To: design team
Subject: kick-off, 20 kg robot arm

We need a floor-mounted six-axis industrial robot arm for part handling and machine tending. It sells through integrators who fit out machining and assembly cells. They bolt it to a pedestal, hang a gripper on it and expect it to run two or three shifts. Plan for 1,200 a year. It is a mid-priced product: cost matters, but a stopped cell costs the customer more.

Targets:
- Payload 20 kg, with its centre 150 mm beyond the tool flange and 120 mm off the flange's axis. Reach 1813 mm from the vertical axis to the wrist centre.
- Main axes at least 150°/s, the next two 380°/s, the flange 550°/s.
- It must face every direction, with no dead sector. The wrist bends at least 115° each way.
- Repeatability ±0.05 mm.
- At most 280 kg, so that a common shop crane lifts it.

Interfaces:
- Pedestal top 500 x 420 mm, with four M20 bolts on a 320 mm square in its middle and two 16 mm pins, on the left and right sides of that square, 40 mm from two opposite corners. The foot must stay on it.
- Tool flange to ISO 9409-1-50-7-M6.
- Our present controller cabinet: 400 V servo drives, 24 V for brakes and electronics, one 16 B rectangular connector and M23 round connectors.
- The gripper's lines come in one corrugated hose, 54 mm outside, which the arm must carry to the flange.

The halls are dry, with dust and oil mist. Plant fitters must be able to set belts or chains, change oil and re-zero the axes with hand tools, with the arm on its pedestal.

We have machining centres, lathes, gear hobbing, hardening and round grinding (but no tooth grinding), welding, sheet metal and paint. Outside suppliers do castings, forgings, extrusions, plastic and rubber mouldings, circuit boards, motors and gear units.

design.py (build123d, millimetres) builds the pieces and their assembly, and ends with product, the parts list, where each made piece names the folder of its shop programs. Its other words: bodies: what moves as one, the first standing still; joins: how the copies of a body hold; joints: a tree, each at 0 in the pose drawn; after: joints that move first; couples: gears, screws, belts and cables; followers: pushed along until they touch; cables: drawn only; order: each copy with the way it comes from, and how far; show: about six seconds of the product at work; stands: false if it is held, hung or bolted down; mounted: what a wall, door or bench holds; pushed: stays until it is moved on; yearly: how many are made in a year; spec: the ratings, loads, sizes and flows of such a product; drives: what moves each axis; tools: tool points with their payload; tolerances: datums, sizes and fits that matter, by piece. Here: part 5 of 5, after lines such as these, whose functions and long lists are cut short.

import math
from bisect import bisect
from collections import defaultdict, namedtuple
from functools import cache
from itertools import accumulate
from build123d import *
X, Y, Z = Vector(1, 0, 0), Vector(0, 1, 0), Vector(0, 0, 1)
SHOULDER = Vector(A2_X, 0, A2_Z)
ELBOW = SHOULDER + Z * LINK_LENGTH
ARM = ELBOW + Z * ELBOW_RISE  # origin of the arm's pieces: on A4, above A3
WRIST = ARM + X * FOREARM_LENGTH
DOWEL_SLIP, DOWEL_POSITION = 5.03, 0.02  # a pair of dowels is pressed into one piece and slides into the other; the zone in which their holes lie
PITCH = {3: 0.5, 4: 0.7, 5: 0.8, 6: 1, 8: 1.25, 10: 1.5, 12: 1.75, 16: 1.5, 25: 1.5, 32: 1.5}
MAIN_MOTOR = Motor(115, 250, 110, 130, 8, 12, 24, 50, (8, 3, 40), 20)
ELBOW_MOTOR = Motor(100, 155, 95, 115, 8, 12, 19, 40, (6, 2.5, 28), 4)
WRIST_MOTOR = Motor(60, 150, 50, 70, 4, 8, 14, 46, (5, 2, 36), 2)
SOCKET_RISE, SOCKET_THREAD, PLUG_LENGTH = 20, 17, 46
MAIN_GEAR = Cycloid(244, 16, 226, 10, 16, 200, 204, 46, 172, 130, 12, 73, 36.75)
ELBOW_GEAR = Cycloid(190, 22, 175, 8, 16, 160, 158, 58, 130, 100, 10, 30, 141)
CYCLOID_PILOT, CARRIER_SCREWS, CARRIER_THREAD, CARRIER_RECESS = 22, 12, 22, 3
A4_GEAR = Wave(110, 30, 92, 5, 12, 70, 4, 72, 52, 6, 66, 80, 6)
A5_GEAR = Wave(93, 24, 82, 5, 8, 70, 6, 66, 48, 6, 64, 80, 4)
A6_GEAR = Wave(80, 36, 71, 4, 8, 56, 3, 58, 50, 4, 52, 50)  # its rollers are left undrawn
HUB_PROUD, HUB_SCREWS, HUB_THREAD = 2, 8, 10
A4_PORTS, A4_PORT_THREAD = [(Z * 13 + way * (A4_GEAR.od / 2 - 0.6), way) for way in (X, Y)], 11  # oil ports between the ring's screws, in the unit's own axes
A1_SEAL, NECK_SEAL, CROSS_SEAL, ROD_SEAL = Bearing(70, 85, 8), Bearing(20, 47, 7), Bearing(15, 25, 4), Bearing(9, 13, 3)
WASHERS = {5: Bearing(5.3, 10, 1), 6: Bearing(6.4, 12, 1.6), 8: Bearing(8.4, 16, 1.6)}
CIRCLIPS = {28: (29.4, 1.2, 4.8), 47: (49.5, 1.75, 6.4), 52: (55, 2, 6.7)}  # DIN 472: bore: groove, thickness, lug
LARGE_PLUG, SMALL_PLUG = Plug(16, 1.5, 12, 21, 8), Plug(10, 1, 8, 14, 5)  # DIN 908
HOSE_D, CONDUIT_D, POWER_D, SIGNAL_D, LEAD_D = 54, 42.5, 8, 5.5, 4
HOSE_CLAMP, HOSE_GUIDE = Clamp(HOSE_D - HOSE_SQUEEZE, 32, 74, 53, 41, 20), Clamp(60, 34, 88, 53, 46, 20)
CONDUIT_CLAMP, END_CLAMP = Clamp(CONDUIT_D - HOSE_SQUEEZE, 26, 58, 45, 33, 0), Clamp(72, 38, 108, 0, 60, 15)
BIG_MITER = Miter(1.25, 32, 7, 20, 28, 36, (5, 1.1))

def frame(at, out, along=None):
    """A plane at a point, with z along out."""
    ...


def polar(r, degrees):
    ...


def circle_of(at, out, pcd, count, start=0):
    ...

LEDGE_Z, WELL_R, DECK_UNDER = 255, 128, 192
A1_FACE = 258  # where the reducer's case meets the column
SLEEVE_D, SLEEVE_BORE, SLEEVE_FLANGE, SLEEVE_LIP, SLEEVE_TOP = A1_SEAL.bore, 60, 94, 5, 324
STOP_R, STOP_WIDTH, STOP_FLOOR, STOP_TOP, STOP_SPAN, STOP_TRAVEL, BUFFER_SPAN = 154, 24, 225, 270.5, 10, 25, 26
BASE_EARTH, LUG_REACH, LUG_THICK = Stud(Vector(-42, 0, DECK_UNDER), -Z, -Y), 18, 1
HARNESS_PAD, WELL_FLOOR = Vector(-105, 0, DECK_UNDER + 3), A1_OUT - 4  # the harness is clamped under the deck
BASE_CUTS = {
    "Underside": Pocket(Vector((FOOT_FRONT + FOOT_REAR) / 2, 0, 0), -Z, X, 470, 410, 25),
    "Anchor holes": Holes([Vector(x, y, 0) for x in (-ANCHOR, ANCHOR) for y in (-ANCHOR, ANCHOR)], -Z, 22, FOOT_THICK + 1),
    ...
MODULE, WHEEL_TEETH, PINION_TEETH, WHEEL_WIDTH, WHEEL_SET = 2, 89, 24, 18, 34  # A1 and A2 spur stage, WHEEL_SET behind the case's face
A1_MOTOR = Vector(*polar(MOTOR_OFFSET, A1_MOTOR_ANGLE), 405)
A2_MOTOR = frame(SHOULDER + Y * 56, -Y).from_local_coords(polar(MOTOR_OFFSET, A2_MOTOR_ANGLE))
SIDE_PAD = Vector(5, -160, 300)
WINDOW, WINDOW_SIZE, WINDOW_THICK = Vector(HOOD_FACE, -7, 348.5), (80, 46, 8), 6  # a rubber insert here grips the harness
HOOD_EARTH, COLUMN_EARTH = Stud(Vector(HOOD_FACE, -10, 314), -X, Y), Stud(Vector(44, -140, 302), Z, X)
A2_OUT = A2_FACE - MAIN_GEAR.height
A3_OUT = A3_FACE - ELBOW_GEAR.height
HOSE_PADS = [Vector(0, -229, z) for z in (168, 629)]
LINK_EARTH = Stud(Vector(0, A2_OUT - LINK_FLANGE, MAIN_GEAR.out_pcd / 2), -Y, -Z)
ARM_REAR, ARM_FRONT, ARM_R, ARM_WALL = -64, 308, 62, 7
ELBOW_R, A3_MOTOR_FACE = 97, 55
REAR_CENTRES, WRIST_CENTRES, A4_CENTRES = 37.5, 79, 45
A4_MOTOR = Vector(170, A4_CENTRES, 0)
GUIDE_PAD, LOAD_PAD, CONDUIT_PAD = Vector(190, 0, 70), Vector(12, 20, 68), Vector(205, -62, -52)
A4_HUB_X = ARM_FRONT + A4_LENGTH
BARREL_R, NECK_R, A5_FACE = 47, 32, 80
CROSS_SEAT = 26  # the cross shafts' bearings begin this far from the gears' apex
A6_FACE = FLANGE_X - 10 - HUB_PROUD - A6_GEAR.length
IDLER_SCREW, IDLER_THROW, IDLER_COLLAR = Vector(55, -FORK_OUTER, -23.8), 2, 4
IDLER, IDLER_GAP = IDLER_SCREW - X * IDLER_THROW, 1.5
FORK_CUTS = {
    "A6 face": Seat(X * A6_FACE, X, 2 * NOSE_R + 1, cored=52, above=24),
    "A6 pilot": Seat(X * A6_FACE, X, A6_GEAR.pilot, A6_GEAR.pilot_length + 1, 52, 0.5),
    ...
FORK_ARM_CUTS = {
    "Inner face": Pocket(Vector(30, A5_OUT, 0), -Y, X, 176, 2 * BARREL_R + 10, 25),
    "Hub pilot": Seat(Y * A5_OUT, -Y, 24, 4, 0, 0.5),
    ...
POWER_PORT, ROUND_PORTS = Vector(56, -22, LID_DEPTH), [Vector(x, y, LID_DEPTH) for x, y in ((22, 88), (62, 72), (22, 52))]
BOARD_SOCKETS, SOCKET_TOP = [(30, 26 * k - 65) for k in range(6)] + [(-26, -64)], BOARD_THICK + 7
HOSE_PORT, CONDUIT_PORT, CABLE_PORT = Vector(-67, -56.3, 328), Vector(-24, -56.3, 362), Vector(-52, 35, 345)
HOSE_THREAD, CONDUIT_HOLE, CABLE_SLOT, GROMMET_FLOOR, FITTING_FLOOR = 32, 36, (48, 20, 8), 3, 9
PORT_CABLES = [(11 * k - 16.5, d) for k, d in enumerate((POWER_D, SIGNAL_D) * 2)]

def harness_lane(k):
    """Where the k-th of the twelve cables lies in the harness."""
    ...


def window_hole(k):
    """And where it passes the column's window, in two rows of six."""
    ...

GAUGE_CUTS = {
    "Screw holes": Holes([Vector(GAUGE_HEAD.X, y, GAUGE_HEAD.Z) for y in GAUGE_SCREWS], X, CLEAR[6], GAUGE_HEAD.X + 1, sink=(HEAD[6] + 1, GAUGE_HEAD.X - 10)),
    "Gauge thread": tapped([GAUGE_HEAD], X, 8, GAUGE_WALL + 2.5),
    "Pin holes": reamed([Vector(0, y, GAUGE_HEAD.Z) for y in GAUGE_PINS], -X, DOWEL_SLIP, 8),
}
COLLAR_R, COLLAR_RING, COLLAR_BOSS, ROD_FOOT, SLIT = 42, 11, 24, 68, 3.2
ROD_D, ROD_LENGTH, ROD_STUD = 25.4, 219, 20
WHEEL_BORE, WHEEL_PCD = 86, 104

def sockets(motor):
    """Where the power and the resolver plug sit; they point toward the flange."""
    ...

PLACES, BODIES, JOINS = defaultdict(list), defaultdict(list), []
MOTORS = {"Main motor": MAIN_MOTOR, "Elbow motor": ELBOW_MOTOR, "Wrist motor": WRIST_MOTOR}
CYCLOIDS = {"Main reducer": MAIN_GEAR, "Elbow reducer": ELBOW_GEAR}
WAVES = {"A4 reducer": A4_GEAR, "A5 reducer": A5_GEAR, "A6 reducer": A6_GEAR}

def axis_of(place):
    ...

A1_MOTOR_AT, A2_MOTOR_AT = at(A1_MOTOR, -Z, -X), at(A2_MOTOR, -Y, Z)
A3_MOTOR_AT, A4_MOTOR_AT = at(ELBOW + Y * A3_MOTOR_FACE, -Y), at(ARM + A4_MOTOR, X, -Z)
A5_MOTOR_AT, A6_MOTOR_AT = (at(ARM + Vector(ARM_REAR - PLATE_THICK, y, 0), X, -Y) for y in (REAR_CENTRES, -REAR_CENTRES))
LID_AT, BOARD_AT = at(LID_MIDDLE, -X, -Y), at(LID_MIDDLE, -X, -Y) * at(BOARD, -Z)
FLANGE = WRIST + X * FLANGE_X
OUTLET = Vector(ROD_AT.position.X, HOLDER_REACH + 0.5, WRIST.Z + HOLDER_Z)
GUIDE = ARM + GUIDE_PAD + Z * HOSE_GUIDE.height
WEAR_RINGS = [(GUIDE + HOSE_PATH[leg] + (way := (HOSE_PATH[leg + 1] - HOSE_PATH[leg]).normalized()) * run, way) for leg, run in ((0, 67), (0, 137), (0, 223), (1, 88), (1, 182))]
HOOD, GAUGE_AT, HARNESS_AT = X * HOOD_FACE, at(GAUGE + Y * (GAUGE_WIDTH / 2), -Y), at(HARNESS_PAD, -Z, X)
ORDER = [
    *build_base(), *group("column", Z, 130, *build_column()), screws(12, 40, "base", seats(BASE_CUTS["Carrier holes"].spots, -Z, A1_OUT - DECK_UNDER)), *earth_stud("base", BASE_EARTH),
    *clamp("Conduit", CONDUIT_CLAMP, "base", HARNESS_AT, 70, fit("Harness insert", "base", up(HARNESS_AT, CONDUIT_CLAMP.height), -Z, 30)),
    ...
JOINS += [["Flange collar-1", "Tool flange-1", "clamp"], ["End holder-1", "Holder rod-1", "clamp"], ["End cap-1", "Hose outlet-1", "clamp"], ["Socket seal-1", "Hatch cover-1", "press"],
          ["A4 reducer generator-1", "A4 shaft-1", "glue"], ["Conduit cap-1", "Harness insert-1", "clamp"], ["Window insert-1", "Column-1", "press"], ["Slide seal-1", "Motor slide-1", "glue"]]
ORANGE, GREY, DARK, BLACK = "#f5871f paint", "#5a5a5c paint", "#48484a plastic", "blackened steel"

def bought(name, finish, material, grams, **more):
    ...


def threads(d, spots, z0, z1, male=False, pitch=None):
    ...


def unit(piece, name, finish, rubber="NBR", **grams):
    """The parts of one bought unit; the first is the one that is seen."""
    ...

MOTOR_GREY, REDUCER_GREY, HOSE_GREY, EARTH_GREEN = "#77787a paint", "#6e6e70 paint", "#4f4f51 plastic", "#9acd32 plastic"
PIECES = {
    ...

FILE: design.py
    **unit("A4 reducer", "hollow strain wave reducer size 25, ratio 80, oil-filled, 7500 rpm, with two oil ports M10 x 1 in its ring", REDUCER_GREY, ring=1125, hub=355, crossed_roller_bearing=50, flexspline=50, generator=250),
    **unit("A5 reducer", "strain wave reducer size 25, ratio 80, oil-filled, 7500 rpm", REDUCER_GREY, ring=810, hub=290, crossed_roller_bearing=20, flexspline=50, generator=370),
    **unit("A6 reducer", "strain wave reducer size 20, ratio 50", REDUCER_GREY, ring=720, hub=240, flexspline=40, generator=120),
    **{f"{ring} ring {n}": {"bought": f"BEARING {n}"} for n in ("6001", "6804", "6204") for ring in ("Inner", "Outer")},
    **{f"{ring} ring 28x52": bought("ball bearing 60/28-2RS, 28 x 52 x 12", "steel", "steel", g) for ring, g in (("Inner", 35), ("Outer", 62))},
    **{f"{ring} ring 6808": bought("ball bearing 6808-2RS, 40 x 52 x 7", "steel", "steel", g) for ring, g in (("Inner", 12), ("Outer", 21))},
    **{f"{ring} ring 6908": bought("ball bearing 6908, open, 40 x 62 x 12", "steel", "steel", g) for ring, g in (("Inner", 42), ("Outer", 70))},
    **{f"{ring} ring 6916": bought("ball bearing 6916-2RS, 80 x 110 x 16", "steel", "steel", g) for ring, g in (("Inner", 150), ("Outer", 230))},
    "Needle bearing": bought("drawn cup needle bearing HK0908, 9 x 13 x 8", "steel", "steel", 3),
    "Thrust washer": bought("thrust washer 9 x 16 x 1, PTFE-lined bronze", "bronze", "phosphor bronze", 1),
    "End washer": bought("shaft end washer 8.4 x 30 x 3", BLACK, "steel", 15),
    "Large mitre gear": bought("hardened mitre gear, module 1.25, 32 teeth, bore 20", "steel", "steel", 70),
    "Small mitre gear": bought("hardened mitre gear, module 1.25, 18 teeth, bore 9", "steel", "steel", 16),
    "Rear belt": bought("timing belt HTD 180-5M-9", "black rubber", "rubber CR", 6),
    "Wrist belt": bought("timing belt HTD 265-5M-9", "black rubber", "rubber CR", 9),
    "A4 belt": bought("timing belt HTD 225-5M-9", "black rubber", "rubber CR", 8),
    **{f"Circlip {bore}": bought(f"circlip DIN 472 {bore} x {thick}", BLACK, "spring steel", round(bore * bore * thick / 600), flexible=True) for bore, (_, thick, _) in CIRCLIPS.items()},
    "Snap ring": bought("snap ring SB 62 x 1.5, without lugs", BLACK, "spring steel", 5, flexible=True),
    "Key 3x3x10": bought("parallel key DIN 6885 A 3 x 3 x 10", "steel", "steel C45", 0.7),
    "Key 5x3x10": bought("parallel key DIN 6885-3 A 5 x 3 x 10", "steel", "steel C45", 1.1),
    "Dowel 5x16": {"bought": "ISO2338 5x16"},
    **{name: {"bought": f"ORING {name.split()[1]}"} for name in PLACES if name.startswith("O-ring")},
    **{f"Washer M{size}": {"bought": f"ISO7089 M{size}"} for size in WASHERS},
    "Shim pack": bought("shims DIN 988 5 x 10, a pack of 1.5", "steel", "steel", 0.7),
    **{f"Lip seal {seal.bore}x{seal.od}": bought(f"radial lip seal {seal.bore} x {seal.od} x {seal.width} {rubber}", "black rubber", f"rubber {rubber}", g, flexible=True)
       for seal, rubber, g in ((A1_SEAL, "NBR", 25), (NECK_SEAL, "FKM", 16), (CROSS_SEAL, "FKM", 3), (ROD_SEAL, "NBR", 0.5))},
    **{name: bought(f"screw plug DIN 908 M{plug.size} x {plug.pitch} with sealing ring", "zinc steel", "steel", g, threads=threads(plug.size, [Vector()], 0, -plug.length, True, plug.pitch))
       for name, plug, g in (("Oil plug", LARGE_PLUG, 22), ("Small oil plug", SMALL_PLUG, 7))},
    "Breather": bought("gear breather valve M16 x 1.5 with sealing ring", "brass", "brass", 30, threads=threads(LARGE_PLUG.size, [Vector()], 0, -10, True)),
    "Earth lug": bought("ring terminal M5, 4 mm2", "tin", "copper", 1.2),
    "Toothed washer": bought("toothed lock washer DIN 6798 A 5.3", "zinc steel", "spring steel", 0.3),
    "Hose fitting": bought("conduit fitting NW 48 with locking claws, thread M32 x 1.5", DARK, "PA6", 40, threads=threads(HOSE_THREAD, [Vector()], 0, -11, True)),
    "Cable bushing": bought("open snap bushing for a 60 hole", DARK, "PA6", 6),
    "Slide seal": bought("self-adhesive foam strip 5.6 x 10, 86 long", "black rubber", "foam", 1),
    "Conduit grommet": bought("conduit grommet NW 36, ribbed socket", "black rubber", "rubber EPDM", 10),
    "Cable grommet": bought("slit grommet 48 x 20 for four cables", "black rubber", "rubber EPDM", 8),
    "Harness insert": bought("slit strain relief insert NW 36 for thirteen cables", "black rubber", "rubber EPDM", 35),
    "Hose jaws": bought("split jaws NW 48, ribbed for the corrugation", DARK, "PA6", 16),
    "Zero gauge": bought("mastering gauge cartridge M8, sprung pin with a stroke of 5.5", "steel", "steel", 14, threads=threads(8, [Vector()], 0, -12, True)),
    **{name: bought("heavy-duty connector 16 B, modular, 30 poles and earth, 500 V 20 A, housing and hood", "#8a8c8e paint", "aluminium", g) for name, g in (("Power socket", 260), ("Power hood", 380))},
    "Round socket": bought("M23 panel socket, 17 poles", "nickel", "brass", 60, threads=threads(25, [Vector()], 0, -14, True) + threads(23, [Vector()], 20, 6, True, 1)),
    "Round plug": bought("M23 cable plug, 17 poles", "nickel", "brass", 95, threads=threads(23, [Vector()], 6, 20, False, 1)),
    "Motor plug": bought("M17 motor plug, keyed, 630 V 20 A", "nickel", "brass", 45, threads=threads(SOCKET_THREAD, [Vector()], 0, 8, False, 1)),
    "Tapping screw": {"bought": "TAPPING 2.9x13"},
    **{name: {"bought": f"ISO4762 {name.split()[1]}"} for name in PLACES if name.startswith("Screw")},
}
for name, servo in MOTORS.items():
    PIECES[f"{name} case"]["threads"] = [t for p in sockets(servo) for t in threads(SOCKET_THREAD, [p], p.Z + 8, p.Z, True, 1)]
for name, reducer in CYCLOIDS.items():
    PIECES[f"{name} carrier"]["threads"] = threads(reducer.out_screw, circle_of(Vector(), Z, reducer.out_pcd, CARRIER_SCREWS, 15), reducer.height, reducer.height - CARRIER_THREAD)
for name, reducer in WAVES.items():
    PIECES[f"{name} hub"]["threads"] = threads(reducer.hub_screw, circle_of(Vector(), Z, reducer.hub_pcd, HUB_SCREWS, 22.5), reducer.length + HUB_PROUD, reducer.length + HUB_PROUD - HUB_THREAD)
PIECES["Main motor rotor"]["threads"] = threads(8, [Vector()], MAIN_MOTOR.shaft_length, MAIN_MOTOR.shaft_length - 19)
PIECES["A4 reducer ring"]["threads"] = [{"male": False, "d": SMALL_PLUG.size, "pitch": SMALL_PLUG.pitch, "from": tuple(spot), "to": tuple(spot - way * A4_PORT_THREAD)} for spot, way in A4_PORTS]
PIECES["Main reducer input"]["threads"] = threads(6, circle_of(Vector(), Z, WHEEL_PCD, 6), -WHEEL_SET, -23)
PIECES["Holder rod"]["threads"] = threads(12, [Vector()], -ROD_STUD, -3, True)
PIECES["Flange collar"]["threads"] = [{"male": False, "d": 12, "pitch": PITCH[12], "from": (0, ROD_FOOT, COLLAR_BOSS / 2), "to": (0, ROD_FOOT - ROD_STUD - 3, COLLAR_BOSS / 2)}]


def hinge(name, on, moves, point, axis, *span):
    return {"name": name, "type": "hinge", "on": on, "moves": moves, "at": tuple(point), "axis": tuple(axis), **({"range": list(span)} if span else {})}


def shaft_joint(body, on, point, axis):
    return hinge(body, on, body, point, axis)


def couple(follows, drive, between, ratio=None, **more):
    return {"follows": follows, "drive": drive, "between": between, **({"ratio": ratio} if ratio else {}), **more}


def drive(joint, servo, copy, rated, peak, speed, **more):
    return {"joint": joint, "by": [f"{servo} stator-{copy}", f"{servo} rotor-{copy}"], "rated": rated, "peak": peak, "speed": speed, "brake": True, **more}


def cable(d, finish, *runs):
    """A cable along runs of (body, points); it passes each point midway between the directions from the last and to the next, unless the point brings its direction."""
    stops = [(body, *(p if isinstance(p, list) else [p])) for body, *points in runs for p in points]
    spots = [Vector(stop[1]) for stop in stops]
    ways = [Vector(stop[2]) if len(stop) > 2 else (spots[min(k + 1, len(spots) - 1)] - spots[k]).normalized() + (spots[k] - spots[max(k - 1, 0)]).normalized() if 0 < k < len(spots) - 1
            else spots[min(k + 1, len(spots) - 1)] - spots[max(k - 1, 0)] for k, stop in enumerate(stops)]
    return {"d": d, "finish": finish, "through": [[stop[0], tuple(spot), tuple(way.normalized())] for stop, spot, way in zip(stops, spots, ways)]}


def through(centre, way, half):
    return [[centre + way * (s * half), way] for s in (-1, 1)]


HOSE_CLAMPS = [SHOULDER + pad - Y * HOSE_CLAMP.height for pad in HOSE_PADS]
CONDUIT_END = ARM + CONDUIT_PAD - Z * CONDUIT_CLAMP.height
# The corrugated conduit bends on about two of its diameters, which is ten of the thickest cable in it.
CONDUIT = cable(CONDUIT_D, "#8a8c8e plastic",
                ("column", [HOOD + CONDUIT_PORT - Y * GROMMET_FLOOR, -Y], [HOOD + CONDUIT_PORT - Y * 19, -Y], (-127, -123, 360), (-87, -155, 354), *through(SIDE_PAD + Z * CONDUIT_CLAMP.height, X, 15), (79, -170, 362)),
                ("link", (143, -212, 446), (168, -203, 511), (169, -173, 586), (160, -160, 660), (160, -184, 830), (160, -194, 1000), (146, -173, 1093), (120, -146, 1209), [(135, -166, 1278), (3, -3, 5)]),
                ("arm", [(287, -213, 1340), (10, 3, 1)], (340, -174, 1347), *through(CONDUIT_END, Y, 16)))


# From its clamp the harness lies free in one loop under the deck, and rises through the sleeve to the column's window: 1.3 m share the turn of A1, at 145 degrees a metre
HARNESS = cable(CONDUIT_D, None,
                ("base", *through(HARNESS_PAD - Z * CONDUIT_CLAMP.height, X, CONDUIT_CLAMP.width / 2 + 4), (-45, -50, 140), (25, -118, 120), (125, -20, 98), (40, 125, 76), (-100, 85, 56), (-115, 20, 48),
                 [Vector(-62, 0, 52), X], [Z * 115, Z], [Z * DECK_UNDER, Z]), ("column", [Z * (SLEEVE_TOP - 8), Z]))


def in_harness(lane, hole):
    """The way of one cable, from the clamp in the base to its hole in the window."""
    runs = []
    for body, spot, way in HARNESS["through"]:
        side = Y if way[2] > 0.99 else Z.cross(Vector(way)).normalized()
        runs.append((body, [side * lane.Y + side.cross(Vector(way)) * lane.X + spot, way]))
    return [*runs, ("column", *through(WINDOW + Vector(WINDOW_THICK / 2, *hole), -X, WINDOW_THICK / 2))]


def in_conduit(k):
    """The way of the k-th of the eight cables that lie side by side in the conduit."""
    runs, side = [], Z
    for body, spot, way in [("column", HOOD + CONDUIT_PORT + Y * 6, -Y), *CONDUIT["through"]]:
        side = side.project_to_plane(Plane((0, 0, 0), z_dir=way)).normalized()
        runs.append((body, [frame(spot, way, side).from_local_coords(polar(10.5, 45 * k)), way]))
    return runs


def motor_cable(axis, signal):
    """From the power socket, or from the resolver board, through the centre of A1 and the hood to a motor's plug."""
    k = 2 * axis + signal
    servo, place = [(MAIN_MOTOR, A1_MOTOR_AT), (MAIN_MOTOR, A2_MOTOR_AT), (ELBOW_MOTOR, A3_MOTOR_AT), (WRIST_MOTOR, A4_MOTOR_AT), (WRIST_MOTOR, A5_MOTOR_AT), (WRIST_MOTOR, A6_MOTOR_AT)][axis]
    plug, lane, layer = (place * Pos(sockets(servo)[signal] + Z * PLUG_LENGTH)).position, harness_lane(k), 9 * signal
    start = (BOARD_AT * Pos(*BOARD_SOCKETS[axis], SOCKET_TOP) if signal else LID_AT * Pos(POWER_PORT + Vector(0, 12 * axis - 30, -14))).position
    grip = HARNESS_PAD - Z * CONDUIT_CLAMP.height + Vector(0, lane.Y, -lane.X)
    window = Vector(-178, (start.Y + grip.Y) / 2, min((start.Z + grip.Z) / 2, 156))
    runs = [("base", [start, X], window), *in_harness(lane, window_hole(k))]
    if axis < 2:
        port = HOOD + CABLE_PORT + Z * PORT_CABLES[k][0]
        way = [[(-168 + layer, 140, 372 + layer), (-130 + 2 * layer, 178 - layer, 450)], [(-172, 120, 362 + layer), (-130, 158 + layer, 400 + layer), (-62, 168, plug.Z - 8)]][axis]
        runs.append(("column", *through(port, Y, 5), *way, [plug, -axis_of(place)]))
    else:
        way = [[(345, 50, 1358 - layer), (270, 78 + layer, 1362 - layer), (205, 84 + layer, 1368 + layer)], [(364, 48, 1362 - layer), (344, 94 + layer, 1408 + layer)],
               [(340, 44, 1372 - layer), (250, 76 + layer, 1384), (120, 84 + layer, 1388), (70, 66 + layer, 1392)],
               [(340, 38, 1346 - layer), (250, 66 + layer, 1372), (130, 70 + layer, 1376), (62 + layer, 40, 1378), (54 + layer, -6 - layer, 1388)]][axis - 2]
        runs += [*in_conduit(k - 4), ("arm", *way, [plug, -axis_of(place)])]
    return cable(SIGNAL_D if signal else POWER_D, "#2f7d3b plastic" if signal else "#3a3a3c plastic", *runs)


def lid_lead(d, finish, port, *way):
    return cable(d, finish, ("base", [(LID_AT * Pos(port - Z * 14)).position, X], *way))


def to_stud(stud, origin=Vector()):
    return [origin + stud.at + stud.toward * LUG_REACH + stud.out * LUG_THICK, -stud.toward]


def from_stud(stud):
    return [to_stud(stud)[0], stud.toward]


# Supply rails, all from the controller's cabinet, whose stop circuit takes the torque off the drives and drops the brakes:
#   drives      3 x 400 V from six inverters; peak 18 A to A1 and A2, 9 A to A3, 3 A to A4, A5 and A6; power socket, a cable with earth core to each motor
#   brakes      24 V, 0.9 A for A1 and A2, 0.6 A for A3, 0.4 A for A4, A5 and A6; one pair in each motor's power cable
#   electronics 24 V, 0.25 A; first round socket, data lead to J7 of the resolver board, which makes its own 12 V and 3.3 V
#   resolvers   4 V at 8 kHz from the board, with each winding's temperature sensor in the same screened cable; J1 to J6
#   earth       power socket to a screw in the base and one in the column, and a strap from the column to the link arm; the arm by its four motors' earth cores
# The tool hose is delivered empty, and the other two round sockets are spare. The leads' plugs on the board are left off
CABLES = [
    cable(HOSE_D, HOSE_GREY,
          ("column", [HOOD + HOSE_PORT - Y * FITTING_FLOOR, -Y], [HOOD + HOSE_PORT - Y * 40, -Y], (-156, -206, 333), (-87, -278, 336), (-3, -304, 352), (79, -300, 431)),
          ("link", (128, -288, 560), *through(HOSE_CLAMPS[0], Z, 20), *through(HOSE_CLAMPS[1], Z, 20), (160, -278, 1312)),
          ("arm", (163, -256, 1459), (166, -186, 1551), (205, -70, 1577), *through(GUIDE, X, 20), *(list(ring) for ring in WEAR_RINGS)),
          ("flange", [OUTLET + Vector(-130, -9, -22), (1, 0.12, 0.28)], [OUTLET - X * 26, X], [OUTLET + X * 28, X])),
    CONDUIT,
    *(motor_cable(axis, signal) for axis in range(6) for signal in (0, 1)),
    lid_lead(SIGNAL_D, "#2f7d3b plastic", ROUND_PORTS[0], (-192, -6, 204), [(BOARD_AT * Pos(*BOARD_SOCKETS[6], SOCKET_TOP)).position, -X]),
    lid_lead(LEAD_D, EARTH_GREEN, POWER_PORT + X * 11, (-170, -68, 130), (-90, -66, 168), [Vector(-42, -34, 174), Z], to_stud(BASE_EARTH)),
    cable(LEAD_D, EARTH_GREEN, ("base", [(LID_AT * Pos(POWER_PORT + Vector(-11, 0, -14))).position, X], (-178, -24, 126)), *in_harness(Vector(), (0, 0)),
          ("column", (-140, 6, 340), (-138, 26, 322), to_stud(HOOD_EARTH))),
    cable(LEAD_D, EARTH_GREEN, ("column", from_stud(COLUMN_EARTH), (95, -150, 340)), ("link", (150, -160, 470), (160, -135, 520), to_stud(LINK_EARTH, SHOULDER))),
]

DOWEL_HOLES = {"Base": BASE_CUTS["Gauge pin holes"], "Gauge bracket": GAUGE_CUTS["Pin holes"], "Fork": FORK_CUTS["Bridge pin holes"], "Fork arm": FORK_ARM_CUTS["Pin holes"]}
TOLERANCES = {piece: {"features": [{"at": tuple(p - holes.out * (holes.depth / 2)), "d": holes.d, "size": "H7", "position": DOWEL_POSITION} for p in holes.spots]} for piece, holes in DOWEL_HOLES.items()}
MAIN_RATIO = WHEEL_TEETH / PINION_TEETH
product = {
    "name": "Six-axis industrial robot, 20 kg, 1813 mm",
    "yearly": 1200,
    "pieces": PIECES,
    "bodies": dict(BODIES),
    "joins": JOINS,

    "joints": [
        hinge("A1", "base", "column", Z * A1_FACE, Z, -185, 185),
        hinge("A2", "column", "link", SHOULDER + Y * A2_OUT, Y, -95, 155),
        hinge("A3", "link", "arm", ELBOW + Y * A3_OUT, Y, -228, 85),
        hinge("A4", "arm", "forearm", ARM + X * A4_HUB_X, X, -350, 350),
        {**hinge("A5", "forearm", "swing", WRIST, Y, -130, 130), "after": {"A6": 90}},  # the hose's rod must be turned aside before the wrist folds right back
        hinge("A6", "swing", "flange", FLANGE, X, -350, 350),
        hinge("stop slider", "base", "stop slider", Z * LEDGE_Z, Z, -STOP_TRAVEL, STOP_TRAVEL),
        shaft_joint("A1 wheel", "column", Z * A1_FACE, Z), shaft_joint("A1 rotor", "column", A1_MOTOR, Z),
        shaft_joint("A2 wheel", "column", SHOULDER, Y), shaft_joint("A2 rotor", "column", A2_MOTOR, Y),
        shaft_joint("A3 rotor", "arm", ELBOW + Y * A3_MOTOR_FACE, Y),
        shaft_joint("A4 shaft", "arm", ARM + X * ARM_FRONT, X), shaft_joint("A4 rotor", "arm", ARM + A4_MOTOR, X),
        shaft_joint("A5 input", "forearm", WRIST + Y * A5_FACE, Y), shaft_joint("A5 tube", "forearm", WRIST - X * BIG_MITER.back, -X), shaft_joint("A5 rotor", "arm", A5_MOTOR_AT.position, X),
        shaft_joint("A6 input", "swing", WRIST + X * A6_FACE, X), shaft_joint("second cross shaft", "swing", WRIST + Vector(WRIST_CENTRES, -CROSS_SEAT, 0), -Y),
        shaft_joint("first cross shaft", "forearm", WRIST - Y * CROSS_SEAT, -Y), shaft_joint("A6 rod", "forearm", WRIST - X * BIG_MITER.back, -X), shaft_joint("A6 rotor", "arm", A6_MOTOR_AT.position, X),
        shaft_joint("idler", "swing", WRIST + IDLER - Y * IDLER_COLLAR, -Y),
    ],
    # The A5 and A6 trains also turn with the wrist axes that they pass through, which the controller makes up for; each follows its own axis only
    "couples": [
        couple("A1 wheel", "A1", ["Main reducer input-1", "Main reducer case-1"], MAIN_GEAR.ratio, unit=True),
        couple("A1 rotor", "A1 wheel", ["A1 pinion-1", "Gear wheel-1"], -MAIN_RATIO),
        couple("A2 wheel", "A2", ["Main reducer input-2", "Main reducer carrier-2"], -MAIN_GEAR.ratio, unit=True),
        couple("A2 rotor", "A2 wheel", ["A2 pinion-1", "Gear wheel-2"], -MAIN_RATIO),
        couple("A3 rotor", "A3", ["Elbow reducer input-1", "Elbow reducer case-1"], -ELBOW_GEAR.ratio, unit=True),
        couple("A4 shaft", "A4", ["A4 reducer generator-1", "A4 reducer ring-1"], A4_GEAR.ratio + 1, unit=True),
        couple("A4 rotor", "A4 shaft", ["A4 motor pulley-1", "A4 shaft pulley-1"], belt="A4 belt-1"),
        couple("A5 input", "A5", ["A5 reducer generator-1", "A5 reducer flexspline-1"], -A5_GEAR.ratio, unit=True),
        couple("A5 tube", "A5 input", ["Large mitre gear-1", "Large mitre gear-2"], -1),
        couple("A5 rotor", "A5 tube", ["Motor pulley-2", "Tube pulley-1"], belt="Rear belt-1"),
        couple("A6 input", "A6", ["A6 reducer generator-1", "A6 reducer flexspline-1"], -A6_GEAR.ratio, unit=True),
        couple("second cross shaft", "A6 input", ["Small mitre gear-3", "Small mitre gear-4"], -1),
        couple("first cross shaft", "second cross shaft", ["Shaft pulley-1", "Shaft pulley-2"], belt="Wrist belt-1"),
        couple("idler", "second cross shaft", ["Outer ring 6001-5", "Shaft pulley-2"], belt="Wrist belt-1", crossed=True),
        couple("A6 rod", "first cross shaft", ["Small mitre gear-1", "Small mitre gear-2"], -1),
        couple("A6 rotor", "A6 rod", ["Motor pulley-1", "Shaft pulley-3"], belt="Rear belt-2"),
    ],
    "followers": [{"joint": "stop slider", "between": ["Stop slider-1", "Column-1"], "pushed": True}],
    # A1 to A3 are rated at 0.8 of motor torque times ratio, which is within their reducers' ratings; the wrist at what its reducers bear.
    "drives": [
        drive("A1", "Main motor", 1, 1140, 2900, 200), drive("A2", "Main motor", 2, 1140, 2900, 175), drive("A3", "Elbow motor", 1, 405, 1030, 190),
        drive("A4", "Wrist motor", 1, 82, 178, 430), drive("A5", "Wrist motor", 3, 82, 178, 430, **{"with": "A4"}),
        drive("A6", "Wrist motor", 2, 33, 73, 630, **{"with": "A5"}),  # it turns with A4 as well
    ],
    # The rated load's centre lies 150 beyond the flange and 120 off its axis, and asks 980, 360, 68, 70 and 26 N m of A2 to A6; it stands at the flange
    "tools": [{"on": "Tool flange-1", "at": tuple(FLANGE), "payload_kg": 20}],
    "tolerances": TOLERANCES,
    "cables": CABLES,
    "order": ORDER,
    "show": [
        {"move": {"A1": -60, "A2": 35, "A3": 15, "A5": 40}, "seconds": 1.3},
        {"move": {"A2": 0, "A3": -10, "A5": 30, "A6": 40}, "seconds": 0.9},
        {"move": {"A1": 130, "A4": 45}, "seconds": 1.5},
        {"move": {"A2": 40, "A3": 5, "A4": -30, "A5": 45, "A6": -40}, "seconds": 1},
        {"move": {"A1": 0, "A2": 0, "A3": 0, "A4": 0, "A5": 0, "A6": 0}, "seconds": 1.4},
    ],
    "stands": False,
    "mounted": ["Base-1"],
    "spec": {"grams": 250000, "mates": [["Tool flange-1", "PCD 50"]]},
}
